We sell pool equipment under our own name and have it made under contract. For next season we want a corded robotic cleaner for private pools, to replace the hand-held vacuum.

1. Volume is 20,000 a year. Factory cost should stay under 140 euros, without cable and power box.
2. It runs from our poolside box: 30 V DC, 5 A, 150 W at most. The floating cable is 7 mm thick, with plus, minus and a start signal.
3. It works in pools up to 8 by 4 m and 4 m deep, in chlorinated fresh water up to 30 °C, and stands in full sun between runs. Protection is IP68 at 4 m.
4. It cleans floors and climbs walls of tile or liner, at 10 m/min or more. It must run straight both ways and turn by any angle.
5. It scrubs, and draws in dirt over a path at least 200 mm wide. The pump moves at least 12 m³/h.
6. It holds at least 3 litres of debris and keeps back sand from 0.15 mm. The owner empties it from above, without tools and without turning it over.
7. To suit our carton, it is no more than 460 mm wide, 460 mm long and 520 mm high with any handle raised.
8. It weighs no more than 10 kg dry, without cable. Owners lift it out full of water, by hand or by the cable, so each way must take 250 N. The water should run out as it rises.
9. With the filter in place, no child's finger may reach the pump through the outlet (IEC 61032, probe 18, 8.6 mm).
10. Running surfaces, brush and filter wear out. A dealer must be able to change them with a screwdriver.

## Design

**What holds it on a wall**

The hardest need is the wall. Nothing pulls the robot toward it except its own water, so I let the pump throw its jet straight out of the top. At 15 m³/h, 4.2 kg/s leaves the 68 mm throat at about 1.2 m/s, which gives 5 N. Suction under the belly should bring the total to about 7 N. If wet rubber holds 0.7 of that, I have 4.9 N of grip, so the robot may weigh only about half as much under water.

That makes buoyancy part of the layout. The plastics nearly float, and air in the motor block carries most of the metal's weight. Foam in the handle's upper corners and in the nose carries more, high up, so that it lands upright. A stainless bar at the left rear balances the gear motor on the right. I estimate 2.6 N wet, to be trimmed in a tank. Handle, pods, pivot domes, funnel and brush have vents or holes so that they flood.

**Tracks with the drive on top**

Plain wheels would need a second drive to the front axle. A track drives both axles and lays more rubber on the wall. I can drive it at a low wheel or at a third one above. The rear axle lies at y 163, behind the tub's rear wall, and a through shaft there would cross the drains. So the drive wheels stand at z 156, under side pods, and each track is a triangle. The tracks are 65 Shore A TPE, stretched on without a tensioner. A shoe in each pod, 1 mm over the track, keeps its teeth in the drive wheel if it slackens.

The front axle line also carries the brush, driven by the left front wheel. Its fins reach 49 mm from an axis 45 mm up, so they bend by 4 mm on the floor. They are 45 Shore A, because stiff fins would lift weight off the tracks.

**One traction motor, and how it steers**

Two gear motors are the obvious way to steer. Each is 109 mm long. End to end they would push each motor face from x 76 to about x 113, and the robot would grow from 417 to about 490 mm wide, over the limit. They would also add a gearbox, two pressure seals and a motor bridge, against the cost aim. I use one motor and a dog clutch.

The motor gives 1.5 N m at 140 rpm. Two equal gears lift the drive to a cross shaft, and a 14-tooth pinion turns a 46-tooth ring in each drive wheel. That is 140 × 14/46 = 42.6 rpm, or 11.5 m/min at the track's 42.8 mm pitch radius. The wheels get 1.5 × 46/14 = 4.9 N m before losses. Wet weight and drag need only a few newtons at the track. The rest is for sand in plain bearings, which I can't calculate.

The right pinion sits on the shaft's hexagon. The left one is loose on its round end and carries a sliding dog. At rest the dog couples it to the shaft, and both tracks run straight. To turn, the controller stops the motor and rocks it while a potted solenoid pushes the dog into fixed dogs on the chassis. The left track is held and the right one swings the robot round it. With a gauge of 355 mm that is 31 degrees a second without slip, and perhaps half that in practice.

If one track takes everything at the current limit, 1.95 N m puts 186 N on a pinion tooth. That is 186 / (13 × 1.5 × 0.28) = 34 MPa in acetal, which yields at about 65. It is bearable in short bursts only, so the bridge limits the current to 1.8 A; how long it may stay there has to be worked out from the teeth's fatigue.

Cost also settles the shafts. Cross shaft and brush axle are both 8 mm stainless hexagon bar, sawn, then turned or tapped at the ends, with moulded pieces pushed on, so there are no keys to cut.

**One dry box**

Motors and board share one block, with a single 3 mm O-ring squeezed to 2.35 mm. Separate housings would need more seals and joints between them. Each shaft leaves through two pressure seals in the same 22 mm bore that centres the motor's nose.

At 4 m the water presses with 0.04 N/mm². The base spans 140 mm, so it has nine ribs, 11 mm deep and 19 mm apart. Each carries 0.04 × 19 × 140² / 8 = 1,860 N mm, about 20 MPa in glass-filled polypropylene, which breaks at about 80.

The pump motor loses about 23 W. An aluminium plate spreads it over 90 cm² of wet roof. At 1.1 K/W through the wall and 0.5 in plate and joints, the case reaches 67 °C in water at 30 °C.

**Water, dirt and fingers**

Water enters a slot 220 by 16 mm, passes a rubber flap into the canister, and leaves through about 610 cm² of 100 micron cloth. Above z 140 the canister holds 81 × 105 × 247 mm, or 2.1 litres, and below that, down to the inlet's top, some 1.2 more. An axial impeller on the motor shaft suits a large flow at low pressure, and needs no gears or volute.

The outlet grid has twelve vanes and two rings. Its widest gap narrows to 7.7 mm.

The canister hangs under the lid. The owner folds the handle back and slides a button. A sprung bail rises, and lid and filter lift out by it. Two hooks, pressed in by hand through soft skins at the canister's sides, free it from its cover for emptying. Without the skins, gaps of up to 0.5 mm round the hooks would let sand out. The canister's 4 mm vent opens through the lid into the pool, so that the pump draws water in there; under the lid it would let sand past the cloth. Two flaps in the rear wall are sucked shut in use and let the water out when the robot is lifted.

**Making and assembling it**

At 20,000 a year nearly everything is injection moulded, with walls of about 2 to 3 mm and draft on the deep faces. Shells, pods, track covers and handle are ASA for the sun. Chassis, side frames and block are PP with 30 % glass, for stiffness without taking up water. Wheels and gears are acetal, which runs wet. The thin stainless plates are stamped, and flaps and cloths are die cut. Motors, solenoid, seals, glands and screws are bought. The canister takes two steps more: a hot tip welds shut the eight 1.6 mm holes that the mould's pins leave through frame and cloth, and its skins are moulded on in TPE, which bonds to PP.

Trim weight, drain flaps and the cable's anchor go onto the chassis first, then the block, still open below. The cable passes a gland, and each lead has a plug that fits only its own socket. The base then closes the block from underneath, through a hatch, so the board can be reached later. Clutch, side frames with the brush between them, shafts, wheels, tracks and covers follow, then shells, pods, filter and handle. No cable crosses a moving joint.

To change a track, the dealer lifts out the filter, undoes one pod screw and two cover screws, and takes both pieces off. The brush's finned sheets are held by barbed tabs.

**Check against the brief**

Two changes asked for below aren't in the model that follows yet: a limit on the summed current, and soft lips at the canister's inlet and rim. The leaks there hold up its release.

- Cost: not costed; quotes have to show whether it stays under 140 euros. One traction motor, moulded gears and sawn shafts serve it.
- Supply: not safely met yet. Steady work takes 3.2 + 1.4 + 0.33 = 4.93 A, or 148 W, with the solenoid on, and a pump motor that draws 3 % more would pass 5 A. At the traction limit it would be 160 W, so the controller eases the pump back to 2.5 A whenever the traction motor draws over 1.4 A: 2.5 + 1.8 + 0.33 = 4.63 A, or 139 W, which leaves room for the scatter of both limits, at some loss of grip on a wall. It must also ease the pump in steady work, whenever the sum nears 5 A.
- Pool size: met with the box near the middle of a long side. The far corner then takes √(4² + 4²) + 4 = 9.7 m of the 15 m cable.
- IP68 at 4 m: to be tested. The base's short-term stress is worked out; its creep, the hood and the seals aren't.
- Water and sun: materials chosen for both, their ageing to be tested. The board stops the motors at 70 °C, so its temperature has to be measured in water at 30 °C with both loaded. The two springs are 304 wire, and a salt-water pool would need 316.
- Speed: met on the floor, 11.5 m/min before slip against 10; on walls to be tested. Straight running and turning: to be tested. The brush stands still with the left track, and stiffer fins could stop the turn.
- Walls: to be tested. Air under the base's ribs can add lift until the first tilt. The hatch there, 200 × 172 × 12 mm, can hold about 0.36 litre between the ribs, and its 3.5 N would keep 2.6 N from sinking. The ribs part it into cells that no single vent would empty, so the manual has the owner hold the robot on its side under water until no more bubbles rise.
- Path: met, 220 mm for the 200 asked. Flow: 15 m³/h expected, to be tested.
- Debris: met, about 3.3 litres where 3 are needed. Sand from 0.15 mm: missed in part. The cloth stops 0.1 mm, but the play round the canister's inlet, 0.3 to 0.9 mm, and the 0.3 mm by which the canister can sag from its cover let some past. Each of these joints needs a soft lip. How the inlet's lip is held has still to be worked out, since the cores of the flap's screw bosses open right beside it, and so has how far both lips must bend without lifting the lid. Emptying from above without tools: met as drawn; whether the hooks give way through their skins is to be tried by hand.
- Size: met, 417 wide over the pods, about 420 long over brush and tracks, 466 high, within 460, 460 and 520.
- Mass: about 9 kg estimated, to be weighed.
- 250 N: to be tested. The grip sees about 9 MPa, but pivots, shell screws and the cable's moulded anchor share the path. Draining: to be tested.
- Finger probe: met, 7.7 mm against its 8.6.
- Wear parts: met for tracks and filter. Pulling brush sheets off in place is to be tried, since taking the whole brush out means removing a side frame. If they hold too fast, the tabs need smaller barbs.

design.py (build123d, millimetres) builds the pieces and their assembly, and ends with product, the parts list, where each made piece names the folder of its shop programs. Its other words: bodies: what moves as one, the first standing still; joins: how the copies of a body hold; joints: a tree, each at 0 in the pose drawn; after: joints that move first; holds_by: the pair that keeps a setting, or hand, or load; stops: copies that meet at the end of a range; couples: gears, screws, belts and cables; followers: pushed along until they touch; rolls: how it runs on the floor; springs: their two ends; cables: drawn only; order: each copy with the way it comes from, and how far; show: about six seconds of the product at work; comes_out: pulls right out; along: threaded on before the wire is fixed; pushed: stays until it is moved on; limbs: a latch, tab or flap that bends as part of its piece; yearly: how many are made in a year; spec: the ratings, loads, sizes and flows of such a product; drives: what moves each axis. Part 1 of 4:

FILE: design.py
"""Corded robotic pool cleaner: two triangular tracks, a finned brush, an axial pump and a lift-out filter."""

import functools
import math

from build123d import *

# x runs across, the brush end is -y, and heights count from the underside of the tracks. Pieces are drawn for the +x side.

# Mouldings and screws
WALL = 2.8
DRAFT = 1
FINE_DRAFT = 0.6  # bores, ribs and deep walls
SHUT_OFF = 3.2  # edges along which the halves of a mould shut on each other
PILOT, CLEAR, BOSS_D = 3.3, 4.6, 9  # for 4.2 thread-forming screws
SMALL_PILOT, SMALL_CLEAR, SMALL_BOSS_D = 2.3, 3.2, 6.4  # for 2.9 thread-forming screws
SCREW_D, SMALL_SCREW_D = 4.2, 2.9

# Running gear
AXLE_Y, AXLE_Z = 163, 45
TOP_Z = 156  # the drive wheels, under the pods
AXLES = [(-AXLE_Y, AXLE_Z), (AXLE_Y, AXLE_Z), (0, TOP_Z)]
WHEEL_R, WHEEL_X0, WHEEL_X1 = 41, 158, 198.2
WHEEL_WEB = (186.3, 189.5)
WHEEL_GROOVES, GROOVE_DEPTH, HEX_L = 17, 2.6, 8
SPOKES, SPOKE_R, SPOKE_X, SPOKE_RIB = 3, 39.3, 200, 3.2  # a broad Y, outlined by a rib
SPOKE_W, SPOKE_WAIST, WAIST_R, SPOKE_FLOOR_X = 22, 17, 15, 194
SPOKE_PAD = (19, 27, -4, 4)
RIM_R, WINDOW_LIP_R = WHEEL_R - GROOVE_DEPTH - 1.7, 31  # inside the rim, and inside the dished lip of each window
HUB_D, HUB_X, CAP_D, CAP_BARB = 22, 197.5, 17.4, 0.3
CAP_HEAD_D, CAP_X, CAP_SOCKET_D, CAP_SOCKET_L, CAP_LOBES = 22, 203, 15, 6.5, 6
WEB_HOLES = 5  # and as many ribs in a drive wheel
FRONT_GROOVE, REAR_GROOVE = 4, 3
TRACK_X0, TRACK_X1, TRACK_R = 157, 198, AXLE_Z
TREADS, TREAD_DEPTH, TREAD_FLANK = 31, 1.7, 36
TRACK_TEETH = 2 * TREADS
LOOP_Y = AXLE_Y - 2  # a track is drawn as moulded, short of its wheels; stretched on, it pulls with about 8 N
STUB_D, STUB_NOSE_D, RUN_PLAY = 17, 7.7, 0.3
FRAME_X0, FRAME_X1, FRAME_R = 147, 156.4, 42.5
FRAME_LOW, FRAME_HEEL_R = 9.6, 35  # its ground clearance
FRAME_RIBS_Y, SPINE_Z, SPINE_X, SKID_Y = (-120, -66, -22, 66, 120), 75, 176, 122
SHOE_GAP, SHOE_T, SHOE_ARC = 1, 2, 60  # a shoe in each pod keeps the track's teeth in the drive wheel
FRAME_SCREWS = [(-90, 44), (130, 56), (-108, 104), (108, 104), (-48, 120), (48, 120)]

# White body: side outlines (y, z, corner radius) in the middle and at the sides
BODY_X, BODY_EDGE_R, SKIRT_Z = 150, 7, 124
BODY_MIDDLE = [(-150, 112), (-203, 124, 9), (-201, 165, 150), (-184, 234, 18), (-70, 249, 500), (40, 251, 300), (172, 228, 22), (180, 100)]
BODY_SIDE = [(-130, 116), (-171, 125, 9), (-168, 165, 150), (-157, 229, 16), (-70, 237, 500), (40, 238, 300), (160, 222, 16), (167, 100)]
SEAM_Y, SEAM = -18, 0.5
NOSE_PANEL = [(-128, 98), (-98, 157, 12), (98, 157, 12), (128, 98)]
NOSE_PANEL_DEPTH, NOSE_LINE_W, NOSE_LINE_DEPTH = 0.6, 5, 3
SHELL_SCREWS = [(-130, 150), (-70, 207), (0, 210), (42, 207), (130, 150)]
SHELL_ARCH = [(152, 100), (115.5, 137), (112, 194), (30, 195), (20, 202), (-12, 202), (-16, 209.8), (-44, 208), (-50, 197.8), (-112, 194), (-113, 137), (-150, 100)]  # it clears the side frame
NOTCH_PANEL, NOTCH_PANEL_H = [(67, 194.5), (51, 206.5, 4)], 1.5  # half; it stands in the notch of the lid
NOSE_FLOAT, NOSE_FLOAT_BACK = [(-86, 134, 6), (86, 134, 6), (86, 184, 6), (-86, 184, 6)], 170
VENT_D = 4  # the holes that let the air out as the robot sinks

# Lid, window, outlet and button
LID_X, LID_T, LID_REAR, LID_BULGE_R = 131.5, 3, 30, 73
LID_FRONT = [(LID_X, 275), (LID_X, 229, 11), (106, 198, 7), (74, 198, 2), (56, 211, 6)]  # half, seen from the front, at the seam
LID_SEAT = [(LID_X + SEAM, 275), (LID_X + SEAM, 227, 11), (107, 191, 9)]
LEDGE, SEAT = 4, LID_T + 0.05
LEDGE_X, LEDGE_TAPER_Y = 128.2, -64  # the front shell's ledge narrows from here to the seam, for its mould to shut on
PUMP_Y = -4
WINDOW = [(-105, 6, 3), (-99, -123, 12), (99, -123, 12), (105, 6, 3)]
WINDOW_T, WINDOW_LAP = 1.6, 5
BEZEL_R, BEZEL_H, BEZEL_GATE = 62, 5, 59.5
BEZEL = [(BEZEL_R, PUMP_Y + BEZEL_R + 1, BEZEL_R - 1), (BEZEL_R, -48, 150), (32, -120, 12)]  # half
BADGE = [(-21, -72, 6), (-16, -101, 7), (16, -101, 7), (21, -72, 6)]
FUNNEL_R, THROAT_R, THROAT_Z = 48, 34, 241
SOCKET_L, SOCKET_PLAY, FUNNEL_VENTS = 6, 0.3, [(-12, -45), (12, -45)]  # the bezel slips over the grid
BAIL_Y, BAIL_Z, KNUCKLE_R, KNUCKLE_X0, KNUCKLE_X1 = -5, 237.5, 6.5, 107.5, 124
BAIL = [(47, 61, 62), (61.3, 16, 1), (KNUCKLE_X0, 16, 2), (KNUCKLE_X0, BAIL_Y - KNUCKLE_R), (KNUCKLE_X1, BAIL_Y - KNUCKLE_R), (KNUCKLE_X1, 42, 8), (71, 42, 3), (32, 77, 75)]  # half
BAIL_H, BAIL_T, BAIL_RAMP = 4.5, 2, 11
BAIL_SWING, BAIL_PIN_L, WELL_PLAY = 84, 22, 0.5
COIL_WIRE, COIL_R, COIL_PITCH, COIL_TURNS, COIL_PRELOAD = 0.7, 2.5, 0.8, 11, 110  # the bail's spring
COIL_LEGS = (-40, 24)  # their slopes: one stands on the floor of the well, one lies under the bail
BUTTON_X, BUTTON_Y0, BUTTON_Y1, BUTTON_TOP = 29, 77.5, 94, 251
BUTTON_TRAVEL, BUTTON_NOSE, NOSE_PLAY = 5, 4.5, 0.6
NOSE_SLOPE, NOSE_LAND = 50, 0.6  # the nose's lead-in and its tip
RUNNER_L, RUNNER_W, RUNNER_T = 14, 10, 2.5  # the button's flange runs on behind it, so that a finger on its top doesn't tilt and jam it
CATCH_Z, RECESS_MARGIN = 244.5, 4  # the bail's lip, which the button's nose covers, lies in a recess of the deck
KEEPER_Z, KEEPER_T = 224, 2.4
KEEPER_SCREWS = [(-45, 90), (45, 90)]
SPRING_D, SPRING_WIRE, SPRING_FITTED, SPRING_FREE, SPRING_COILS = 6, 0.6, 18, 23, 9
SPRING_AT = (0, BUTTON_Y1, KEEPER_Z + SPRING_D / 2 + 0.2)

# Pods and track covers
POD_ROOT = [(-161, 137, 6), (-154, 188, 90), (-145, 218, 24), (20, 218, 900), (146, 211, 20), (164, 135, 6)]
POD_END = [(-144, 138, 6), (-141, 186, 90), (-137, 214, 12), (20, 214, 900), (137, 207, 14), (153, 136, 6)]
POD_X, POD_WALL, POD_EDGE_R = 208.5, 2.4, 4
POD_PANEL = [(-131, 145, 5), (-127, 204, 9), (20, 204, 900), (127, 198, 10), (141, 143, 5)]
POD_DOWELS, DOWEL_L, DOWEL_SLOT = [(-56, 187), (56, 187)], 8, 0.7  # the rear sleeve is a slot, longer by this each way
POD_SCREW, TONGUE_W, TONGUE_Z0, TONGUE_Z1 = (124, -36), 9.4, 196, 206  # one screw, reached from above with the filter out
POD_VENT = (22, 42, 2)  # from, to and width of a slit at the top
POD_RESTS, REST_D = [(-104, 186), (104, 186)], 11  # pegs of the chassis that carry a pod when the handle lies on it
POD_POST_X, POD_MOUTH = 176, 123.5
COVER_X, COVER_T, COVER_STEP_Z = 204, 3, 123
COVER = [(-172, 90), (-177, 98.5, 3), (-127, 134), (-66, 134), (-60, 150, 4), (60, 150, 4), (66, 134), (127, 134), (188, 90, 3), (185, 84), (AXLE_Y, 60), (135, 20), (135, 9, 1.5), (-141, 9, 2), (-141, 20), (-AXLE_Y, 60)]
COVER_ARCH_R = 42.5
COVER_FACET = [(COVER_X, -129, 128), (COVER_X, -166, 94), (196, -176, 99.5)]  # three of its corners, on the front hood
COVER_DENT, DENT_T = 3, 2.2  # how deep gill and scallop lie, and the wall behind them
COVER_GILL = [(-190, 84), (-190, -3), (-100, 26, 90), (-70, 96, 20)]
COVER_SCALLOP = [(200, 82.5), (105, 95, 18), (115, 33, 90), (136, 0), (200, 0)]  # round the rear wheel
COVER_DENTS = [(COVER_GILL, 6), (COVER_SCALLOP, 3)]  # with half the width of their flanks
COVER_STREAK = [(-110, 35.5, 0.6), (108, 15, 2), (89, 36, 6)]
COVER_SCREWS = [(-51, 141), (51, 141)]
COVER_POST_X, COVER_STOP = 192, (0, 50)
COVER_HOOKS_Y, COVER_HOOK_W, SILL_Z, SILL_T, COVER_DROP = (-80, 80), 10, 24, 2.4, 5  # its hooks drop over sills of the side frame

# Handle: half outlines (x, z, corner radius) seen from the front, and its half depth
PIVOT_Y, PIVOT_Z, PIVOT_R, PIVOT_X = 0, 246, 15.4, 162
HANDLE_SWING = (-89.8, 87.5)  # to the rear and to the front, until it lies on the pods
HANDLE_OUT = [(189, 220), (198, 322, 60), (207, 380, 80), (206, 453, 24), (105, 466, 500)]
HANDLE_IN = [(165, 215), (165, 325, 80), (159, 386, 80), (151, 417, 14), (98, 422, 20), (60, 438, 25)]
HANDLE_SIDE = [(15.5, 230.5, 15), (17, 325, 30), (39, 386, 25), (39, 480)]  # (depth, z)
HANDLE_GRIP = [(140, 39), (104, 39, 20), (58, 18, 25)]  # (x, depth)
HANDLE_LINE = [(179, 220), (186, 322, 60), (191, 380, 80), (190, 442, 12), (105, 455, 500)]
HANDLE_WALL, HANDLE_DRAFT, HANDLE_EDGE_R = 2.5, 4, 6
HANDLE_CAP = [(0, 109, 2), (28, 136, 40), (30, 190, 200), (27, 243, 30), (0, 268, 8)]  # half, seen along the corner's diagonal
FLOAT_X, FLOAT_Z = 104, 424
LEG_SCREW = (177, 261)
HANDLE_SCREWS = [(181, 340), (40, 452)]  # from behind
HANDLE_VENTS, VENT_DEPTH = [(12, 28, 456, 480), (70, 86, 456, 480), (168, 179, 225, 236)], 3  # notches behind the seam: air out at the top, water in at the feet
GATE_RELIEF, RELIEF_DEPTH = (-5, 5, 456, 480), 0.5  # ahead of the seam, for the rear half's gate
PIN_D, PIN_HEAD = 12, [(-6.5, -10.5), (6.5, -10.5), (6.5, 7), (-6.5, 7)]
DRAG_CORD, DRAG_SEAT_D, DRAG_SEAT_L = 2.5, 16.4, 3.2  # an O-ring, squeezed 17 %, drags on each pin
PIN_END, PIVOT_PLAY = 187, 0.5
PIN_TIP = BODY_X + 1
DOME_L, DOME_FLARE, DOME_UNDER = 25, 2, 12  # a round bump of the rear shell: its length, the flare of its foot, the slope of its underside
BARREL_R, BARREL_END = 14.8, 182  # the barrel that grows out of the handle's leg to meet it
LEG_FACET = [(165, -9.5, PIVOT_Z), (180, -13.6, PIVOT_Z), (165, -15.6, 322)]  # three points of the leg's face above it
PIVOT_BOSS_D = 19.4

# Brush
BRUSH_X, CORE_R, SHEET_T = 142, 25.5, 1.8
BRUSH_R = 49  # the soft fins scrub by bending over 4 on the floor
FIN_DIP = BRUSH_R - AXLE_Z  # drawn unbent, the lowest ones hold the robot this far above where it settles on its tracks
FLOOD_HOLES, FLOOD_D, FLOOD_R = 6, 8, 15.5  # in the webs of cores and ends
TAB_W, SLOT_W, TAB_R, TAB_NOSE, TAB_BARB = 20, 21, 23, 3.2, 0.8
CORES, STRIP_W, STRIP_ANGLE = 3, 9, 34
FIN_STEP, FIN_PITCH, FIN_ROOT_W, FIN_TIP_W, FIN_ROOT_T, FIN_TIP_T = 22.5, 26.5, 20.5, 18.5, 2, 1.4  # sixteen rows, of eleven and ten fins in turn
# A fin's middle line: how far it lies from its row's radius, away from the strip, at root, middle and tip; and the radius of its tip
STRAIGHT, LEANING, CURLED, BOWED = (0, 0, 0, BRUSH_R), (1.9, 0.95, 0, BRUSH_R), (0, 0, 6.5, 48), (0, -2.6, 1.5, 47.5)
# The rows of each sheet from the strip to the seam: number of fins, the forms that follow each other along it, and whether its end fins run out to the sheet's ends
SHEET_ROWS = [(11, [LEANING], False), (10, [STRAIGHT], False), (11, [CURLED, STRAIGHT], False), (10, [STRAIGHT], True)]
SECOND_SHEET_ROWS = [(10, [LEANING], False), (11, [STRAIGHT], False), (10, [STRAIGHT], False), (11, [BOWED], False)]
SHEET_TURN = 45
GATE_NOTCH = (7, 2.5)  # in the sheets' seam, over the gate of each core
HEX_AF, JOURNAL_D, JOURNAL_L, AXLE_TAP = 8, 12.3, 16, 12
AXLE_ENDS = (-WHEEL_WEB[1] - RUN_PLAY, FRAME_X0 + JOURNAL_L)
CORE_L = 2 * BRUSH_X / CORES
DIMPLE_PITCH = CORE_L / 3
SHEET_EDGE, SHEET_SEAM = STRIP_W / 2 + 0.6, 0.05

# Chassis
FLOOR_Z, CHASSIS_T = 12, 3
CHASSIS_TOP = 250
CHASSIS_PLAN = [(138, 154, 14), (138, -154, 10), (85, -171, 40)]  # half, at the top
BELLY_MIDDLE = [(-99, -10), (-103, 68, 60), (-127, 99, 45), (-160, 115, 30), (-190, 140, 30), (-196, 300), (200, 300), (200, -10)]  # it rolls up into the nose, and follows its crown
BELLY_SIDE = [(-99, -10), (-103, 68, 60), (-123, 99, 45), (-146, 114, 30), (-172, 140, 30), (-196, 300), (200, 300), (200, -10)]
BELLY_EDGE_R = 6
LUGS_X, LUG_T, LUG_SWEEP = (-83, 0, 83), 3.6, 10
DIMPLE, DIMPLE_D, DIMPLE_DEPTH = (102, -116), 7, 1.2  # blind
LUG = [(-100, 40), (-107, 98.5, 53), (-176, 102, 4), (-167, 123), (-140, 123), (-96, 80), (-96, 40)]
INLET_X, INLET_Y0, INLET_Y1 = 110, -88, -72
SPIGOT_T, SPIGOT_L, SPIGOT_PLAY, CAN_HANGS = 1.8, 9, 0.3, 1.5  # the canister's inlet slips into a collar of the floor, and hangs clear of its top
RIM_PLAY, RIM_LIP_X, RIM_LIP_Y = 0.05, 136.5, -144  # the shells lie on the rim, and a lip on it stands beside their ledge
DRAINS_X, DRAIN_W, DRAIN_Z0, DRAIN_Z1, DRAIN_SEAT = (-62, 62), 60, 24, 46, 5
DRAIN_SLOTS, DRAIN_SLOT_W = 5, 9.6
DRAIN_SCREWS = [(-20, 55), (20, 55)]
FLAP_SCREWS = [(x, INLET_Y1 + 4.2) for x in (-80, 0, 80)]
FLAP_T, DRAIN_FLAP_T, FLAP_SWING = 1, 1.5, 70
COLLAR_D, FLAP_HOLE, FLAP_CLAMPED, FLAP_WASHER_T = 4.4, 4.6, 0.8, 0.5  # a flap's washers seat on collars, at this share of its thickness
TRIM_L, TRIM_W, TRIM_H, TRIM_AT, TRIM_HOLES_X = 50, 20, 12, (-98, 131), (-15, 15)
CABLE_D, CABLE_X, CABLE_Z = 7, -55, 104
SLEEVE_D, SLEEVE_L, ANCHOR_D, ANCHOR_L = 12, 34, 19, 10  # moulded onto the cable
CLAMP_SCREWS, CLAMP_T = [(-14.5, 0), (14.5, 0)], 2.28
CABLE_BEND, CABLE_END = 23, 200  # the 15 m cable is drawn only as far as the tail

# Filter, all
CAN_Z0, CAN_Z1, CAN_WALL, FILTER_LIFT = 26, 221, 2.2, 230
CAN_PLAN = [(126.5, -30), (126.5, -148, 8), (82, -163, 8)]  # half, at the top
CAN_REAR = ((-61, CAN_Z0), (-47, CAN_Z1))
CAN_SIDE = [(-120, CAN_Z0), (-200, CAN_Z0 + 20), (-200, CAN_Z1 + 19), (-45.6, CAN_Z1 + 19), (*CAN_REAR[0], 4)]
CAN_GAP = 1.3  # to the wall over the brush
RISER_Z, MESH_T, MESH_LAP = 70, 0.2, 5
MESH_PIN_D, CAN_SHRINK = 1.6, 0.016  # each cloth hangs in the mould on two pins, and goes slack as the frame shrinks; it is drawn as cut. A hot tip then welds the pins' holes shut; they are drawn as moulded
CAN_SCREWS = [(x, y) for x in (-114, 114) for y in (-114, -62)]
HOOK_Y, HOOK_W, HOOK_L, HOOK_PAD, BARB = -92, 18, 20, 8, 1.6
SKIN_T, SKIN_LAP = 0.8, 4  # a soft skin over each hook's window keeps the sand in
CAN_VENT = (114, -88)  # it opens through a boss of the lid into the pool, between two of the screws

# Gears, all
GEAR_M, GEAR_TEETH = 2, 35
RING_M, RING_TEETH, PINION_TEETH = 1.5, 46, 14
FACE, RING_FACE, BACKLASH = 8, 13, 0.3
SHAFT_D, PIN = 8, 3
CROSS_Y = RING_M * (RING_TEETH - PINION_TEETH) / 2
MESH_ANGLE = 57  # of the line from the cross shaft down to the motor
GEAR_CENTRES = GEAR_M * GEAR_TEETH + 0.3  # block and side frames are separate mouldings
MOTOR_Y = CROSS_Y + GEAR_CENTRES * math.cos(math.radians(MESH_ANGLE))
MOTOR_Z = TOP_Z - GEAR_CENTRES * math.sin(math.radians(MESH_ANGLE))
GEAR_X, GEAR_HUB_D, GEAR_HUB_L = 103, 15, 18
PINION_X, SLEEVE_HEX, TRUNNION_D, SOCKET_X = 162, 13, 16, 126  # each pinion runs in its bush on a long hub
RING_WEB = PINION_X + RING_FACE + 1.5
BUSH_X0, BUSH_X1, BUSH_D, BUSH_FLANGE, BUSH_KEY = 141, 153.7, 21, 2, 2.4
SHAFT_PLAY = 0.6  # at each drive wheel; it outlasts the scatter of the chassis's width
PINION_END = RING_WEB - SHAFT_PLAY

# Steering: a dog clutch between the cross shaft and the left pinion, drawn for the +x side, all
# At rest the sliding dog lies in the dog hub, and both tracks run straight, ahead or astern, with nothing slipping or clicking.
# To turn, the controller stops the motor and rocks it while the solenoid pushes the dog across into the backstop. That holds the left track,
# and the right one swings the robot round it, either way and by any angle: 200 mm/s over a gauge of 355, some 15 degrees a second with slip.
DOGS, DOG_ARC, DOG_R0, DOG_R1, DOG_H, DOG_PLAY = 6, 23, 11.5, 16, 3.2, 0.2  # 24 N on each dog at the current limit, 1.8 MPa
WEB_T, CROSS_HUB_X, GROOVE_D = 2.6, 80, 20
FORK_T, FORK_PLAY, STROKE = 2.28, 0.3, 7  # the play is on each side of the fork
DOG_TRAVEL = STROKE - FORK_PLAY  # it has left the hub before it meets the backstop
STOP_FLOOR_X = 123
DOG_X1 = STOP_FLOOR_X - DOG_PLAY - DOG_TRAVEL - DOG_H  # the outer and the inner face of the sliding dog, at rest
DOG_X0 = DOG_X1 - 2 * (WEB_T + FORK_PLAY) - FORK_T
DOG_HUB_X, FORK_X = DOG_X0 - DOG_H - DOG_PLAY, DOG_X0 + WEB_T + FORK_PLAY
STOP_SCREWS = [(CROSS_Y - 18, TOP_Z), (CROSS_Y + 18, TOP_Z)]
CROSS_ENDS, CROSS_ROUND_D = (-173, 172), 7.9
SOLENOID_X, SOLENOID_AT, SOLENOID_D, SOLENOID_L = 80, (45, 175), 30, 45  # its neck lies in a slotted wall on the motor hood
NECK_D, NECK_L, NECK_WALL, NUT_AF, NUT_T, ROD_D, ROD_COLLAR = 12, 10, 3.4, 17, 5, 6, 9
SOLENOID_N, LEAD_D, LEAD_UP = 8, 4.6, 9

# Motor block and pump, all
BOX = [(-84, -41, 14), (84, -41, 14), (84, 99, 14), (-84, 99, 14)]  # inside, at the joint
BASE_Z, BOX_T, FLANGE_T, ROOF_Z = 24, 3, 3.5, 143
CORD, SQUEEZED = 3, 2.35  # O-ring
JOINT_Z = BASE_Z + BOX_T + SQUEEZED
BOX_SCREWS = [(x, y) for x in (-62, 0, 62) for y in (-52, 110)] + [(x, y) for x in (-95, 95) for y in (-8, 29)] + [(-95, 80), (95, 92)]
BOX_FEET = [(x, y) for x in (-106.5, 106.5) for y in (-20, 112)]
BASE_MARGIN, HATCH_PLAY, HATCH_WALL = 15.5, 0.5, 2.4  # the base lies in a hatch of the chassis
SEAL_D, SEAL_W = 22, 7  # shaft seals 8 x 22 x 7, two to a shaft with grease between them
SEAT_D, SEAT_L = SEAL_D, 2 * SEAL_W + 0.4  # one H8 bore takes the motor's nose and its seals, so that the shaft runs true in them
ROOF_TOP, SIDE_SEAT_X = ROOF_Z + BOX_T, 86  # where the noses end and the seals begin
HOOPS_Y, HOOP_X, HOOP_TOP = (-26, 14, 43, 82), 96.5, 139  # ribs over roof and side walls
END_RIBS_X, END_RIB_DEPTH, END_RIB_T = (-45, -15, 15, 45), 7.5, 3.8  # and up the front and rear walls
BASE_RIBS, BASE_RIB_PITCH, BASE_RIB_T, BASE_RIB_DEPTH = 9, 19, 2.2, 11  # under the base, across its shorter span
CARRIER_T, CARRIER_Z, PLATE_T = 1.9, 131, 3.04
PUMP_Z = ROOF_Z - PLATE_T
PUMP_D, PUMP_L, PUMP_PCD, PUMP_SHAFT_TOP, PUMP_FLAT = 63, 95, 49, 192, 14
PLATE_SCREWS = [(x, y) for x in (-58, 58) for y in HOOPS_Y[:2]]
GM_D, GM_GEAR, GM_CAN, GM_PCD, GM_X = 42, 42, 67, 35, 76
GM_RPM, GM_TORQUE, PUMP_RPM, PUMP_TORQUE = 140, 1.5, 2800, 0.25
NOSE_D, M4_CLEAR, M4_SINK = 21.95, 4.3, 9.2  # centring nose, 22 f8, and screws of both motors
BRACKET_SCREWS = [(x, MOTOR_Y + y) for x in (34, 56) for y in (-26.5, 26.5)]
GLAND_Y, LEAD_GLAND, DESICCANT_AT = 70, (-3, 63), (0, 75)
SACHET = [(-19, -13, 3), (19, -13, 3), (19, 13, 3), (-19, 13, 3)]
BOARD_AT, BOARD_L, BOARD_W, BOARD_T = (0, 64, 38), 104, 56, 1.6
PLUG_PITCH = {"supply": 3.96, "pump": 3.96, "traction": 2.5, "solenoid": 2}  # JST VH with three and two pins, XH and PH: no lead fits the socket of another
PLUGS = {"supply": (-38, -6), "pump": (-4, -14), "traction": (36, -2), "solenoid": (39, 13)}  # pin 1 of each, on the board
BOARD_HOLES = [(x, y) for x in (-47, 47) for y in (-23, 23)]
DUCT_D, DUCT_Z0, DUCT_Z1, DUCT_T = 72, 178, 226, 2.4
STRAP_Z, STRAP_T, STRAP_W, STRAP_HOLE = ROOF_TOP + SEAT_L, 1.21, 22, 14
LEG_R, LEG_ANGLES, LEG_Z = 50, (0, 180), STRAP_Z + STRAP_T
IMPELLER_Z, IMPELLER_H, IMPELLER_HUB_D, BLADES, BLADE_ARC = 182, 20, 26, 4, 76
BLADE_PITCH = 36  # 15 m3/h at 2800 rpm, for 0.23 N m
VANES, GRID_SCREW_R = 12, 45
GUARD_RINGS = (16, 25.5)  # no opening is over 8 wide; a child's finger, probe 18 of IEC 61032, is 8.6

# Cable gland M16 x 1.5
CABLE_GLAND_D = 16  # entry thread, major diameter
CABLE_GLAND_TL = 8  # length of the entry thread, from the hexagon
CABLE_GLAND_RING = 1  # sealing ring under the hexagon, squeezed
CABLE_GLAND_S = 19  # spanner size of body and dome nut
CABLE_GLAND_H = 23  # height above the panel, tightened
CABLE_GLAND_HEX = 5.5  # top of the body's hexagon above the panel
CABLE_GLAND_NECK = 16.1  # neck inside the dome nut
CABLE_GLAND_SEAL = 13.2  # outside of the seal
CABLE_GLAND_CMAX = 10  # thickest cable
CABLE_GLAND_NS = 22  # spanner size of the locknut
CABLE_GLAND_NT = 5  # thickness of the locknut
CABLE_GLAND_PANEL = 2  # panel between sealing ring and locknut, as drawn


# ---------------------------------------------------------------- ways to draw
SIDE, FRONT, PLAN = Plane.YZ, Plane.XZ, Plane.XY  # their normals: +x, -y, +z
CUT, COMMON = Mode.SUBTRACT, Mode.INTERSECT
X, LEFT, Y, AHEAD, UP, DOWN = (1, 0, 0), (-1, 0, 0), (0, 1, 0), (0, -1, 0), (0, 0, 1), (0, 0, -1)
CENTRE = (0, 0)


def slope(degrees):
    return math.tan(math.radians(degrees))


def both(half):
    """A symmetric outline from its half."""
    return half + [(-u, *rest) for u, *rest in reversed(half) if u]


def rect(u0, u1, v0, v1, *radius):
    return [(u0, v0, *radius), (u1, v0, *radius), (u1, v1, *radius), (u0, v1, *radius)]


def outline(corners, grow=0):
    """A closed wire through corners (u, v) or (u, v, radius), moved outward by grow."""
    points = [Vector(*c[:2]) for c in corners]
    hand = math.copysign(1, sum(points[i - 1].cross(p).Z for i, p in enumerate(points)))
    bends = []
    for i, p in enumerate(points):
        a, b = (p - points[i - 1]).normalized(), (points[(i + 1) % len(points)] - p).normalized()
        turn = math.atan2(a.cross(b).Z, a.dot(b))
        p += Vector(a.Y + b.Y, -a.X - b.X) * (hand * grow / (1 + a.dot(b)))
        r = max(corners[i][2] + grow * math.copysign(1, turn * hand), 0.3) if len(corners[i]) > 2 else 0
        reach = r * math.tan(abs(turn) / 2)
        bends.append((p - a * reach, p + (b - a).normalized() * (r / math.cos(turn / 2) - r) if r else None, p + b * reach))
    edges = []
    for i, (start, middle, end) in enumerate(bends):
        edges.append(Edge.make_line(bends[i - 1][2], start))
        if middle is not None:
            edges.append(Edge.make_three_point_arc(start, middle, end))
    return Wire(edges)


def sketch(plane, corners, level=0, grow=0):
    return Face(plane.offset(level) * outline(corners, grow))


def circles(plane, places, d, level=0):
    return [Face(Wire.make_circle(d / 2, Plane(plane.from_local_coords((*at, level)), plane.x_dir, plane.z_dir))) for at in places]


def tiers(plane, corners, levels):
    """A solid through one outline at several levels (offset, grow), with straight flanks between them."""
    return Solid.make_loft([plane.offset(at) * outline(corners, grow) for at, grow in levels], ruled=True)


def prism(plane, corners, start, end, draft=0, grow=0):
    """An outline carried from start to end along the plane's normal; draft narrows it on the way."""
    if draft:
        return tiers(plane, corners, [(start, grow), (end, grow - abs(end - start) * slope(draft))])
    return Solid.extrude(sketch(plane, corners, start, grow), plane.z_dir * (end - start))


def post(plane, at, d, start, end, draft=FINE_DRAFT):
    """A boss or hole of diameter d at start; draft narrows it toward end."""
    foot = Plane(plane.from_local_coords((*at, start)), plane.x_dir, plane.z_dir * math.copysign(1, end - start))
    height = abs(end - start)
    return Solid.make_cone(d / 2, d / 2 - height * slope(draft), height, foot) if draft else Solid.make_cylinder(d / 2, height, foot)


def meridian(plane, profile, at=(0, 0)):
    """A half section (radius, level[, corner radius]) to revolve about the plane's normal through at."""
    return Face(Plane(plane.from_local_coords((*at, 0)), plane.x_dir, -plane.y_dir) * outline(profile))


def turned(plane, at, profile):
    return Solid.revolve(meridian(plane, profile, at), 360, Axis(plane.from_local_coords((*at, 0)), plane.z_dir))


def crowned(plane, middle, side, half, grow=0):
    """A smooth solid that swells from the side outline at both ends to the middle one."""
    return Solid.make_loft([plane.offset(at) * outline(corners, grow) for at, corners in ((-half, side), (0, middle), (half, side))])


def border(solid, chosen):
    """The edges round those faces whose normal is chosen."""
    edges = [e for f in solid.faces() if chosen(f.normal_at()) for e in f.edges()]
    return [e for e in edges if edges.count(e) == 1]


def pair(shape):
    return [shape, shape.mirror(Plane.YZ)]


def sector(r0, r1, a0, a1):
    """Corners that cover the ring sector between two radii and two angles."""
    return [polar(r0, a0), *(polar(r1, a0 + (a1 - a0) * k / 4) for k in range(5)), polar(r0, a1)]


# ---------------------------------------------------------------- white body
@functools.cache
def crown(depth=0):
    """Nose, top and tail of the body, at a depth under the skin."""
    return crowned(SIDE, BODY_MIDDLE, BODY_SIDE, BODY_X + 2, -depth)


def flanks(depth=0, front=False):
    """The room between the body's side walls. They lean in upward, and ahead of the seam forward too."""
    def across(y, narrow):
        x = BODY_X - depth - narrow
        return FRONT.offset(-y) * outline(both([(x + 40 * slope(FINE_DRAFT), SKIRT_Z - 40), (x - 160 * slope(FINE_DRAFT), SKIRT_Z + 160)]))
    narrow = 240 * slope(FINE_DRAFT) * front
    return Solid.make_loft([across(SEAM_Y - 240, narrow), across(SEAM_Y + 240, -narrow)], ruled=True)


@functools.cache
def body(depth=0, front=False):
    """The body at a depth under the skin, with its side edges rounded."""
    solid = (crown(depth) & flanks(depth, front)).solid()
    edges = [e for e in border(solid, lambda n: abs(n.X) > 0.99) if e.center().Z > 121 or e.center().Y < -150]
    return solid.fillet(BODY_EDGE_R - depth, edges)


def lid_plan(grow=0):
    return prism(PLAN, rect(-160, 160, -230, LID_REAR), 150, 280, grow=grow) + post(PLAN, (0, PUMP_Y), 2 * (LID_BULGE_R + grow), 150, 280, 0)


def flared(half, grow=0):
    """An outline seen from the front, which widens toward the nose by the front shell's draft."""
    return prism(FRONT, both(half), -SEAM_Y - 110, 230, -FINE_DRAFT, grow - 110 * slope(FINE_DRAFT))


def lid_seat(grow=0):
    """The rebate that the lid lies in."""
    return lid_plan(SEAM + grow) & flared(LID_SEAT, grow)


def button_recess(grow=0):
    return prism(PLAN, rect(-BUTTON_X, BUTTON_X, BUTTON_Y0 - 14, BUTTON_Y1 + BUTTON_TRAVEL, 3), 225, 270, -DRAFT, RECESS_MARGIN + grow)


def seam(z, side):
    """The edge of the front (-1) or rear (1) shell at a height; the seam leans back, for the rear shell's mould to shut on."""
    return SEAM_Y + side * SEAM / 2 + (z - PIVOT_Z) * slope(SHUT_OFF), z


def behind_seam():
    return prism(SIDE, [seam(SKIRT_Z, 1), (200, SKIRT_Z), (200, 280), seam(280, 1)], -170, 170)


def shell_holes():
    return [h for at in SHELL_SCREWS for h in pair(post(SIDE, at, CLEAR, 140, 155, 0))]


@functools.cache
def front_skin(depth=0):
    """The front shell's outer form at a depth, with the lid's rebate and the sunk panel of the nose."""
    sunk = prism(FRONT, NOSE_PANEL, 215, 160, DRAFT, depth + 0.4) - crown(NOSE_LINE_DEPTH + depth)
    panel = prism(FRONT, NOSE_PANEL, 158, 217, 2 * DRAFT, 1 - NOSE_LINE_W - depth) & crown(NOSE_PANEL_DEPTH + depth)
    rebate = flared(LID_SEAT, depth) - crown(SEAT + depth)
    if depth < NOTCH_PANEL_H:
        rebate -= prism(FRONT, both(NOTCH_PANEL), 180, 205, 4, 0.8 - depth) & crown(SEAT - NOTCH_PANEL_H + depth)
    return body(depth, True) - rebate - (sunk - panel)


def skirt_edge():
    """The front shell's lower edge at the sides; it rises from the nose to the seam."""
    y, z = -156, SKIRT_Z - 1.5
    return [(y, z), seam(z + (SEAM_Y - y) * slope(SHUT_OFF), -1)]


def front_openings():
    way_out = prism(PLAN, both([(LEDGE_X - LEDGE_TAPER_Y * slope(SHUT_OFF), 0), (LEDGE_X, LEDGE_TAPER_Y), *((x + 0.9, y - 2, r) for x, y, r in CAN_PLAN[1:])]), 205, 280)  # for the filter
    chin = prism(PLAN, both([(144.8, 0), (143, -156.5), (86, -172)]), 90, 140)  # it ends at the chassis
    return [way_out, chin, prism(SIDE, SHELL_ARCH, -160, 160)]


def make_front_shell():
    with BuildPart() as shell:
        add(front_skin() & prism(SIDE, [(-220, 90), (-156, 90), *skirt_edge(), seam(280, -1), (-220, 280)], -160, 160))
        add(front_skin(WALL), mode=CUT)
        add(front_openings() + shell_holes(), mode=CUT)
    return shell.part


def make_nose_float():
    """It lifts 1.7 N, against the brush's steel axle. It lies between tub and front shell, keyed on the back of the panel's groove."""
    with BuildPart() as block:
        add(prism(FRONT, NOSE_FLOAT, NOSE_FLOAT_BACK, NOSE_FLOAT_BACK + 40, 2 * DRAFT))
        add(front_skin(WALL + 0.2), mode=COMMON)
    return block.part


def pivot_dome(depth=0):
    """The bump that carries a handle pivot: a quarter of an egg, whose foot flares into the deck."""
    r, foot = PIVOT_R - depth, PIVOT_R + DOME_FLARE - depth
    with BuildPart() as egg:
        with BuildSketch(Plane(CENTRE, (1, 0, 0), AHEAD)):
            with BuildLine():
                top = CenterArc(CENTRE, r, 90, -88)
                flare = TangentArc(top @ 1, (foot, -11), tangent=top % 1)
                Polyline(flare @ 1, (foot + 0.3, -24), (0, -24), top @ 0)
            make_face()
        revolve(axis=Axis.Z)
        scale(by=((DOME_L - depth) / r, 1, 1), about=CENTRE)
    return (Pos(PIVOT_X + 0.7, PIVOT_Y, PIVOT_Z) * egg.part) & post(SIDE, (PIVOT_Y, PIVOT_Z), 2 * r + 0.4, PIVOT_X, 120, -DOME_UNDER)


@functools.cache
def rear_skin(depth=0):
    """The rear shell's outer form at a depth, with the lid's rebate and both bumps."""
    solid = body(depth) & prism(SIDE, rect(SEAM_Y - 10 - depth, 200, SKIRT_Z - 5 - depth, 280), -160, 160)
    return solid - (lid_seat(depth) + button_recess(depth) - crown(SEAT + depth)) + pair(pivot_dome(depth) & flanks(depth + 0.2) if depth > 1 else pivot_dome(depth))


def make_rear_shell():
    axis = (PIVOT_Y, PIVOT_Z)
    well = rect(-BUTTON_X - 7, BUTTON_X + 7, BUTTON_Y0 - 0.1, BUTTON_Y1 + SPRING_FITTED + 2.6, 1)
    with BuildPart() as bore:  # for the pin and its O-ring; the bump is cored out round it
        add(pivot_dome(WALL - 0.3) & post(SIDE, axis, 2 * (PIVOT_R - WALL + 0.2), PIVOT_X, BODY_X + 2))
        add([post(SIDE, axis, PIVOT_BOSS_D, PIVOT_X, BODY_X - 1, -FINE_DRAFT), prism(SIDE, rect(PIVOT_Y - 1, PIVOT_Y + 1, 220, 270), PIVOT_X, BODY_X - 1, -FINE_DRAFT)], mode=CUT)
        add(post(SIDE, axis, PIN_D + RUN_PLAY + 0.3, PIVOT_X, BODY_X))
        extrude(circles(SIDE, [axis], DRAG_SEAT_D, PIVOT_X), -DRAG_SEAT_L)
    with BuildPart() as shell:
        add(rear_skin() & behind_seam())
        add(rear_skin(WALL), mode=CUT)
        add(pair(bore.part), mode=CUT)
        add([lid_seat(-LEDGE), prism(SIDE, SHELL_ARCH, -160, 160), *shell_holes()], mode=CUT)
        add(pair(post(PLAN, (BODY_X - 6.2, PIVOT_Y + 4), VENT_D - 1, PIVOT_Z, 270, -DRAFT)), mode=CUT)  # vents the room between shells and tub
        # under the deck: bosses for the keeper, ribs over spring and flange, and a well that the keeper shuts, so that the pump draws no water past the button
        under = [post(PLAN, at, BOSS_D, KEEPER_Z, 250, -FINE_DRAFT) for at in KEEPER_SCREWS]
        under.append(prism(PLAN, rect(-0.8, 0.8, BUTTON_Y1 + BUTTON_TRAVEL + 1, well[2][1] + 1), KEEPER_Z + SPRING_D + 0.6, 250, -FINE_DRAFT))
        under += pair(prism(PLAN, rect(BUTTON_X + 1.6, BUTTON_X + 3.2, BUTTON_Y0 - 1, BUTTON_Y1 + 6), KEEPER_Z + 3, 250, -FINE_DRAFT))
        under.append(prism(PLAN, well, KEEPER_Z + 0.05, 250, -FINE_DRAFT, 1.6) - prism(PLAN, well, KEEPER_Z, 251, FINE_DRAFT))
        add([piece & rear_skin(WALL / 2) for piece in under])
        slot = prism(PLAN, rect(-BUTTON_X - 0.05, BUTTON_X + 0.05, BUTTON_Y0 + 0.1, BUTTON_Y1 + BUTTON_TRAVEL - 0.1), KEEPER_Z + 8, 270)
        add([slot, *(post(PLAN, at, PILOT, KEEPER_Z, 250) & crown(WALL - 0.2) for at in KEEPER_SCREWS)], mode=CUT)
    return shell.part


def window_plan(grow):
    """The U of the window, which runs under the bezel's rim."""
    return prism(PLAN, WINDOW, 225, 270, grow=grow) - prism(PLAN, both(BEZEL), 220, 275, grow=-3 - grow)


def bail_pin_hole(d):
    return post(SIDE, (BAIL_Y, BAIL_Z), d, KNUCKLE_X0 - 4, LID_X + 1, 0)


def make_lid():
    with BuildPart() as lid:
        add(crown() & flared(LID_FRONT))
        add(crown(LID_T), mode=CUT)
        add(lid_plan(), mode=COMMON)
        add([post(PLAN, at, BOSS_D, CAN_Z1 + CAN_WALL, 250, -FINE_DRAFT) & crown(LID_T / 2) for at in [*CAN_SCREWS, CAN_VENT]])
        add([post(PLAN, at, PILOT, CAN_Z1 + CAN_WALL, 250) & crown(LID_T - 0.2) for at in CAN_SCREWS], mode=CUT)
        add(post(PLAN, CAN_VENT, VENT_D, CAN_Z1 + CAN_WALL, 260), mode=CUT)
        add(window_plan(SEAM) - crown(WINDOW_T + 0.05), mode=CUT)
        add(window_plan(-WINDOW_LAP), mode=CUT)
        extrude(circles(PLAN, [(0, PUMP_Y)], 2 * FUNNEL_R + 4, 230), 40, mode=CUT)
        # a well for each knuckle of the bail
        well, floor = rect(KNUCKLE_X0, KNUCKLE_X1, BAIL_Y - KNUCKLE_R, BAIL_Y + KNUCKLE_R, 0.5), BAIL_Z - KNUCKLE_R - WELL_PLAY
        add([side & crown(LID_T / 2) for side in pair(prism(PLAN, well, floor - BAIL_T, 250, -FINE_DRAFT, WELL_PLAY + BAIL_T))])
        add(pair(prism(PLAN, well, floor, 250, -FINE_DRAFT, WELL_PLAY)) + pair(bail_pin_hole(PIN)), mode=CUT)
    return lid.part


def bail_catch(depth=0):
    """The room over the bail's lip, for the button's nose."""
    return prism(PLAN, rect(1.5 - BUTTON_X, BUTTON_X - 1.5, BUTTON_Y0 - BUTTON_NOSE - 0.5, 90), CATCH_Z - 3 * depth, 265, -DRAFT, depth)


def bail_body(depth=0):
    """The bail at a depth under its skin, open below: a band on the lid, whose two arms ramp down to the knuckles."""
    r, front = KNUCKLE_R - depth, BAIL_Y - KNUCKLE_R + depth
    nose = BAIL_Z + r / math.cos(math.radians(BAIL_RAMP)) - r * slope(BAIL_RAMP)
    ramp = [(front - 0.1, BAIL_Z - 4), (front - 0.1, nose, r), (front + 45, nose + 45 * slope(BAIL_RAMP)), (front + 45, 265), (-20, 265), (-20, BAIL_Z - 4)]
    return (prism(PLAN, both(BAIL), BAIL_Z, 260, DRAFT, -depth) & crown(depth - BAIL_H)) - pair(prism(SIDE, ramp, KNUCKLE_X0 - 1 - depth, KNUCKLE_X1 + 1)) - bail_catch(depth)


def make_bail():
    """The button's nose holds it down, and with it the lid. Let go, it springs up, and lid and filter are lifted out by it."""
    y0, y1 = BAIL_Y - KNUCKLE_R, BAIL_Y + KNUCKLE_R
    cheeks = rect(KNUCKLE_X0, KNUCKLE_X1, y0 - 1, y1 + 1)
    lip = prism(PLAN, rect(1.8 - BUTTON_X, BUTTON_X - 1.8, BUTTON_Y0 - BUTTON_NOSE - 2.9, BUTTON_Y0 - 0.4, 1), 255, 235, DRAFT) - crown(SEAT - 0.3)
    with BuildPart() as bail:
        add(bail_body())
        add(crown(-0.1) & prism(SIDE, [(y1, BAIL_Z - 1), (90, BAIL_Z - 1), (90, 260), (y1 + (261 - BAIL_Z) * slope(SHUT_OFF), 260)], -160, 160), mode=CUT)
        add(pair(post(SIDE, (BAIL_Y, BAIL_Z), 2 * KNUCKLE_R, KNUCKLE_X0 - 1, KNUCKLE_X1 + 1, 0) & prism(PLAN, cheeks, BAIL_Z, BAIL_Z - 8, DRAFT)))
        add(bail_body(BAIL_T), mode=CUT)
        add(pair(prism(PLAN, rect(KNUCKLE_X0 + BAIL_T, KNUCKLE_X1 - BAIL_T, y0 - 1, y1 + 1), BAIL_Z + 1, BAIL_Z - 8, -DRAFT, -0.02)), mode=CUT)  # the fork for the spring
        add((lip & crown(1 - BAIL_H)) - bail_catch())
        add(pair(bail_pin_hole(PIN + 0.2)), mode=CUT)
    return bail.part


def coil_legs():
    """Root and tip of each leg of the bail's spring, from the hinge's middle; the coil winds up as they close."""
    low, high = COIL_LEGS
    half = (COIL_TURNS + (180 + low - high) / 360) * COIL_PITCH / 2
    roots = Vector(half, *polar(COIL_R, low - 90)), Vector(-half, *polar(COIL_R, high + 90))
    to_floor = (roots[0].Z + KNUCKLE_R + WELL_PLAY - COIL_WIRE / 2) / math.sin(math.radians(-low))
    to_skin = (KNUCKLE_R - BAIL_T - COIL_WIRE / 2 - COIL_R * math.cos(math.radians(high - BAIL_RAMP))) / math.sin(math.radians(high - BAIL_RAMP))
    return [(root, root + Vector(0, *polar(length, a))) for root, length, a in zip(roots, (to_floor, to_skin), COIL_LEGS)]


def make_bail_spring():
    half = coil_legs()[0][0].X + COIL_WIRE / 2
    with BuildPart() as spring:
        with BuildSketch(SIDE):
            Circle(COIL_R + COIL_WIRE / 2 + 0.01)
            Circle(COIL_R - COIL_WIRE / 2 - 0.01, mode=CUT)
        extrude(amount=half + 0.01, both=True)
        add([Solid.make_cylinder(COIL_WIRE / 2, (tip - root).length, Plane(root, z_dir=tip - root)) for root, tip in coil_legs()])
    return spring.part


def make_window():
    with BuildPart() as window:
        add(crown() & window_plan(0))
        add(crown(WINDOW_T), mode=CUT)
    return window.part


def funnel(depth=0):
    lean = (FUNNEL_R - THROAT_R) / 13
    r = THROAT_R + depth * math.hypot(1, lean)
    return turned(PLAN, (0, PUMP_Y), [(0, THROAT_Z - 8), (r, THROAT_Z - 8), (r, THROAT_Z), (r + 22 * lean, THROAT_Z + 22), (0, THROAT_Z + 22)])


def bezel_body(depth=0):
    return prism(PLAN, both(BEZEL), 235, 260, 14, 3.5 - depth) & crown(depth - BEZEL_H)


def make_bezel():
    with BuildPart() as bezel:
        add(bezel_body())
        fillet([e for e in bezel.edges() if e.bounding_box().min.Z > 240 and math.hypot(e.center().X, e.center().Y - PUMP_Y) > 55 and abs(e.tangent_at(0.5).Z) < 0.5], 2)
        add(prism(PLAN, rect(-3, 3, BEZEL_GATE - 2, BEZEL_GATE), 240, 260) & crown(-1.9))  # a land for the gate
        add(bezel_body(2.2), mode=CUT)
        add(crown(-0.05), mode=CUT)
        add(funnel(2.2) & crown(1 - BEZEL_H) & prism(PLAN, rect(-60, 60, -70, 60), THROAT_Z, 270))
        r, low = DUCT_D / 2 + 0.1 + SOCKET_PLAY, THROAT_Z - SOCKET_L
        revolve(meridian(PLAN, [(r + 0.8, low), (r + 1.8, low), (r + 2, THROAT_Z + 2.5), (r - 0.1, THROAT_Z + 2.5), (r, low + 1.5)], (0, PUMP_Y)), Axis((0, PUMP_Y, 0), UP))  # socket for the grid
        add([funnel(), *(post(PLAN, at, VENT_D, THROAT_Z, 260, -DRAFT) for at in FUNNEL_VENTS)], mode=CUT)
        add(prism(PLAN, BADGE, 235, 270) - crown(0.6 - BEZEL_H), mode=CUT)  # the badge's recess
    return bezel.part

def make_button():
    plan, low = rect(-BUTTON_X, BUTTON_X, BUTTON_Y0, BUTTON_Y1, 3), KEEPER_Z + 0.2
    tip, under, over, edge = BUTTON_Y0 - BUTTON_NOSE, CATCH_Z + NOSE_PLAY, BUTTON_TOP - 0.5, BUTTON_X + 6
    nose = [(BUTTON_Y0 + 4, under), (tip, under), (tip + 0.1, under + NOSE_LAND), (tip + 0.1 + (over - under - NOSE_LAND) / slope(NOSE_SLOPE), over), (BUTTON_Y0 + 4, over)]
    with BuildPart() as button:
        add(prism(PLAN, plan, low, BUTTON_TOP, FINE_DRAFT))
        fillet(button.faces().sort_by(Axis.Z)[-1].edges(), 2.5)
        extrude(sketch(SIDE, nose, 3 - BUTTON_X), 2 * BUTTON_X - 6, X)  # the bail's lip rides down its slope
        extrude(sketch(PLAN, rect(-edge, edge, BUTTON_Y0 + 3, BUTTON_Y1 - 1), low), RUNNER_T, UP)
        extrude(pair(sketch(PLAN, rect(edge - RUNNER_W, edge, BUTTON_Y1 - 1, BUTTON_Y1 + RUNNER_L), low)), RUNNER_T, UP)
        add(prism(PLAN, plan, low, BUTTON_TOP - 2.2, FINE_DRAFT, -2), mode=CUT)
    return button.part


def make_keeper():
    end = BUTTON_Y1 + SPRING_FITTED
    with BuildPart() as keeper:
        with BuildSketch(PLAN.offset(KEEPER_Z)):
            make_face(outline(both([(52, BUTTON_Y0 - 2.5, 4), (52, BUTTON_Y1 + 7, 4), (38, end + 5, 2)])))
            with Locations(*KEEPER_SCREWS):
                Circle(CLEAR / 2, mode=CUT)
        extrude(amount=KEEPER_T, dir=DOWN)
        add(prism(PLAN, rect(-5.4, 5.4, BUTTON_Y1 + BUTTON_TRAVEL + 1, end + 2), KEEPER_Z, KEEPER_Z + SPRING_D, DRAFT))
        add(prism(PLAN, rect(-3.3, 3.3, BUTTON_Y1, end), KEEPER_Z, KEEPER_Z + SPRING_D, -DRAFT), mode=CUT)  # the spring's trough
    return keeper.part


def make_spring():
    with BuildPart() as spring:
        with BuildSketch():
            Circle(SPRING_D / 2)
            Circle(SPRING_D / 2 - SPRING_WIRE, mode=CUT)
        extrude(amount=SPRING_FITTED)
    return spring.part


# ---------------------------------------------------------------- pods and track covers
def pod_face(depth, sunk, sweep):
    """All that lies inside the pod's outer face, which is sunk in the middle and swept back toward the ends."""
    def across(back):
        x = POD_X - back
        return [(120, 110), (x + 0.5, 110), (x, 172, 400), (x - 8, 240), (120, 240)]
    return crowned(FRONT, across(sunk), across(sunk + sweep), 180, -depth)


@functools.cache
def pod_body(depth=0):
    hull = Solid.make_loft([SIDE.offset(x) * outline(corners, -depth) for x, corners in ((BODY_X - 5, POD_ROOT), (POD_X + 2, POD_END))], ruled=True)
    solid = (hull & pod_face(depth, 0, 4)).solid()
    solid = solid.fillet(POD_EDGE_R - depth, border(solid, lambda n: n.X > 0.9))
    panel = tiers(SIDE, POD_PANEL, [(POD_X - 12, depth - 7), (POD_X + 2, depth + 4)])
    return solid - (panel - pod_face(depth, 0.5, 11))


def pod_mouth():
    """The track comes up through here, and in the middle the tab of its cover."""
    return prism(PLAN, [(140, -POD_MOUTH), (TRACK_X1 + 2, 3.5 - POD_MOUTH), (COVER_X - 0.8, -70), (COVER_X - 0.8, 70), (TRACK_X1 + 2, POD_MOUTH - 3.5), (140, POD_MOUTH)], 120, 141.5)


def track_shoe():
    """An arc over the drive wheel, on a rib from the pod's roof. Its gap is under half the height of the track's teeth."""
    r, start = TRACK_R + SHOE_GAP, TRACK_X0 + 3
    arc = post(SIDE, AXLES[2], 2 * (r + SHOE_T), start, POD_X, -FINE_DRAFT) - post(SIDE, AXLES[2], 2 * r + 0.4, start, POD_X)
    wedge = prism(SIDE, [(y, TOP_Z + z) for y, z in sector(30, 60, 90 - SHOE_ARC / 2, 90 + SHOE_ARC / 2)], start, POD_X, -FINE_DRAFT)
    return (arc & wedge) + prism(SIDE, rect(-0.7, 0.7, TOP_Z + r + 1, 230), start, POD_X, -FINE_DRAFT)


@functools.cache
def make_pod():
    with BuildPart() as pod:
        add(pod_body())
        add(pod_body(POD_WALL), mode=CUT)
        start, r, (round_at, (y, z)) = POD_POST_X - DOWEL_L, BOSS_D / 2 + 0.2, POD_DOWELS
        slot = rect(y - r - DOWEL_SLOT, y + r + DOWEL_SLOT, z - r, z + r, r - 0.2)
        sleeves = [post(SIDE, round_at, BOSS_D + 4, start, POD_X, -FINE_DRAFT) - post(SIDE, round_at, 2 * r, start, POD_X),
                   prism(SIDE, slot, start, POD_X, -FINE_DRAFT, 1.8) - prism(SIDE, slot, start, POD_X, FINE_DRAFT)]
        add([piece & pod_body(POD_WALL / 2) for piece in (*sleeves, track_shoe())])
        add([prism(SIDE, rect(y - 1.3, y + 1.3, z + REST_D / 2 - 0.3, 230), POD_X, BODY_X - 3, FINE_DRAFT) & pod_body(POD_WALL / 2) for y, z in POD_RESTS])
        add(flanks(-0.2) & flanks(-0.2, True), mode=CUT)
        add([pod_mouth(), prism(SIDE, rect(*POD_VENT[:2], 210, 225), BODY_X - 5, shell_x(0, 218) + POD_VENT[2])], mode=CUT)
        # the tongue lies under a shelf of the tub
        x, y = POD_SCREW
        tongue = prism(SIDE, rect(y - TONGUE_W / 2, y + TONGUE_W / 2, TONGUE_Z0, TONGUE_Z1), x - BOSS_D / 2, POD_X, -FINE_DRAFT)
        add([tongue & pod_body(POD_WALL / 2), tongue.split(SIDE.offset(POD_POST_X), Keep.BOTTOM)])
        add([prism(PLAN, rect(x + BOSS_D / 2, TRACK_X1, y - 3, y + 3), TONGUE_Z0 - 2, TONGUE_Z1 - 2, DRAFT), post(PLAN, POD_SCREW, PILOT, TONGUE_Z0 - 1, TONGUE_Z1 + 1, 0)], mode=CUT)
    return pod.part


def make_left_pod():
    return mirror(make_pod(), Plane.YZ)


def cover_openings():
    """Of a cover's rim, only the hoods over the road wheels are left."""
    below, above = [(-210, 0), (210, 0), (210, 86.5), (0, 86.5), (-210, 95.4)], rect(-123.5, 123.5, 100, 160)
    return [prism(SIDE, corners, COVER_X - COVER_T, TRACK_X0 - 1, -SHUT_OFF) for corners in (below, above)]


def hood_facet(depth=0):
    """What the broad facet takes off the front hood, at a depth under it."""
    a, b, c = (Vector(p) for p in COVER_FACET)
    return prism(Plane(a, b - a, (c - a).cross(b - a)), rect(-40, 90, -40, 40), -depth, 30)


def cover_dents(depth=0):
    """The gill behind the front wheel and the scallop round the rear one, at a depth under their skin."""
    floor, spread = COVER_X - COVER_DENT - depth, 0.5 * depth
    return [tiers(SIDE, corners, [(floor, spread - flank), (COVER_X + 0.3, spread + flank * (depth + 0.3) / COVER_DENT)]) for corners, flank in COVER_DENTS]


def wheel_arches(more=0):
    """The room for the road wheels' spokes behind the cover's face."""
    return [post(SIDE, at, 2 * COVER_ARCH_R + 0.8, TRACK_X1, COVER_X - COVER_T + 0.5 + more, 6) for at in AXLES[:2]]


@functools.cache
def make_cover():
    inner = COVER_X - COVER_T
    with BuildPart() as cover:
        add(prism(SIDE, COVER, TRACK_X0, COVER_X, FINE_DRAFT, 0.5))
        chamfer([e for e in cover.faces().sort_by(Axis.X)[-1].edges() if 92 < e.center().Z < 131 and e.center().Y > 0], 2.8)
        add([hood_facet(), *cover_dents()], mode=CUT)
        room = prism(SIDE, COVER, TRACK_X0, inner, FINE_DRAFT, 0.5 - POD_WALL) + cover_openings()
        add(room - hood_facet(POD_WALL) - cover_dents(DENT_T), mode=CUT)
        add(wheel_arches(), mode=CUT)
        add([arch & prism(SIDE, corners, inner, COVER_X, -4, -0.2 * flank) for arch, (corners, flank) in zip(wheel_arches(3), COVER_DENTS)], mode=CUT)  # blunts the edge where a dent runs out into an arch
        add(tiers(SIDE, rect(-200, 200, COVER_STEP_Z + 3, 170), [(COVER_X - 1.2, 0), (COVER_X + 0.4, 4)]), mode=CUT)
        add(tiers(SIDE, COVER_STREAK, [(COVER_X - 0.9, -0.3), (COVER_X + 0.1, 1)]) & prism(SIDE, rect(-72, 120, 0, 50), inner, COVER_X + 1, -70), mode=CUT)
        add([post(SIDE, at, 13, COVER_POST_X, inner + 0.5, -DRAFT) for at in COVER_SCREWS])
        add([post(SIDE, at, 8.8, COVER_POST_X + 2.8, COVER_X, -DRAFT) for at in COVER_SCREWS], mode=CUT)
        extrude(circles(SIDE, COVER_SCREWS, CLEAR, COVER_POST_X), 2 * WALL, mode=CUT)
        behind, top = inner - SILL_T - 0.5, SILL_Z + 0.3
        hook = [(inner, top), (behind, top), (behind, top - 2.8), (behind - 1, top - 4.4), (behind - WALL, top - 4.4), (behind - WALL, top + WALL), (inner, top + WALL)]
        add([prism(FRONT, hook, -y - COVER_HOOK_W / 2, -y + COVER_HOOK_W / 2) for y in COVER_HOOKS_Y])
    return cover.part


def make_left_cover():
    return mirror(make_cover(), Plane.YZ)


# ---------------------------------------------------------------- handle, drawn with its seam on y = 0
def handle_arch(corners, grow, lean=HANDLE_DRAFT):
    return prism(FRONT, both(corners), 0, 50, lean, grow)


@functools.cache
def handle_depth(depth):
    """The handle's thickness: slim legs, full corners, a slim grip."""
    waist = both(HANDLE_GRIP)
    grip = prism(PLAN, waist + [(x, -d, *r) for x, d, *r in reversed(waist)], 405, 480, grow=-depth)
    return grip.fuse(*pair(prism(SIDE, both(HANDLE_SIDE), HANDLE_GRIP[0][0] - 10, 220, grow=-depth))).clean()


@functools.cache
def leg_facets(depth=0):
    """What the legs lose inside their rims, round the barrels and fading upward."""
    a, b, c = (Vector(p) for p in LEG_FACET)
    face = prism(Plane(a, b - a, (b - a).cross(c - a)), rect(-20, 40, -40, 76), -depth, 30)
    return pair((face + prism(PLAN, rect(150, 195, -30, 1), 215, PIVOT_Z + depth, FINE_DRAFT)) & prism(FRONT, both(HANDLE_LINE), -2, 40, -DRAFT, depth - 1))


@functools.cache
def handle_half(depth=0):
    """The front half of the handle at a depth under its skin."""
    solid = ((handle_arch(HANDLE_OUT, -depth) - handle_arch(HANDLE_IN, depth, -HANDLE_DRAFT)) & handle_depth(depth)).solid()
    rim = border(solid, lambda n: abs(n.Y + math.sin(math.radians(HANDLE_DRAFT))) < 0.002)
    return solid.fillet(HANDLE_EDGE_R - 0.6 * depth, [e for e in rim if e.center().Y < -0.01]) - leg_facets(depth)


DIAGONAL = Plane((0, 0, 0), (0, 1, 0), (1, 0, 1))  # a cap is drawn from its mould this way


def cap_outline(grow):
    return prism(DIAGONAL, both(HANDLE_CAP), 372, 480, DRAFT, grow + 1)


def handle_line(grow=0):
    """The groove that sets off the handle's rim."""
    line = prism(FRONT, both(HANDLE_LINE), 5, 50, grow=grow) - prism(FRONT, both(HANDLE_LINE), 4, 51, grow=-grow - 2)
    return (line - handle_depth(0.9 + grow)) & prism(FRONT, rect(-220, 220, PIVOT_Z + 12 - grow, 480), 0, 55)


def handle_notches():
    """Openings in the seam for the pivot pins and for the caps."""
    pin = prism(SIDE, [(y, PIVOT_Z + z) for y, z in PIN_HEAD], PIVOT_X - 1, PIN_END + 0.3, grow=0.1)
    return pair(pin) + pair(cap_outline(0.3) - handle_arch(HANDLE_OUT, -HANDLE_WALL - 0.6))
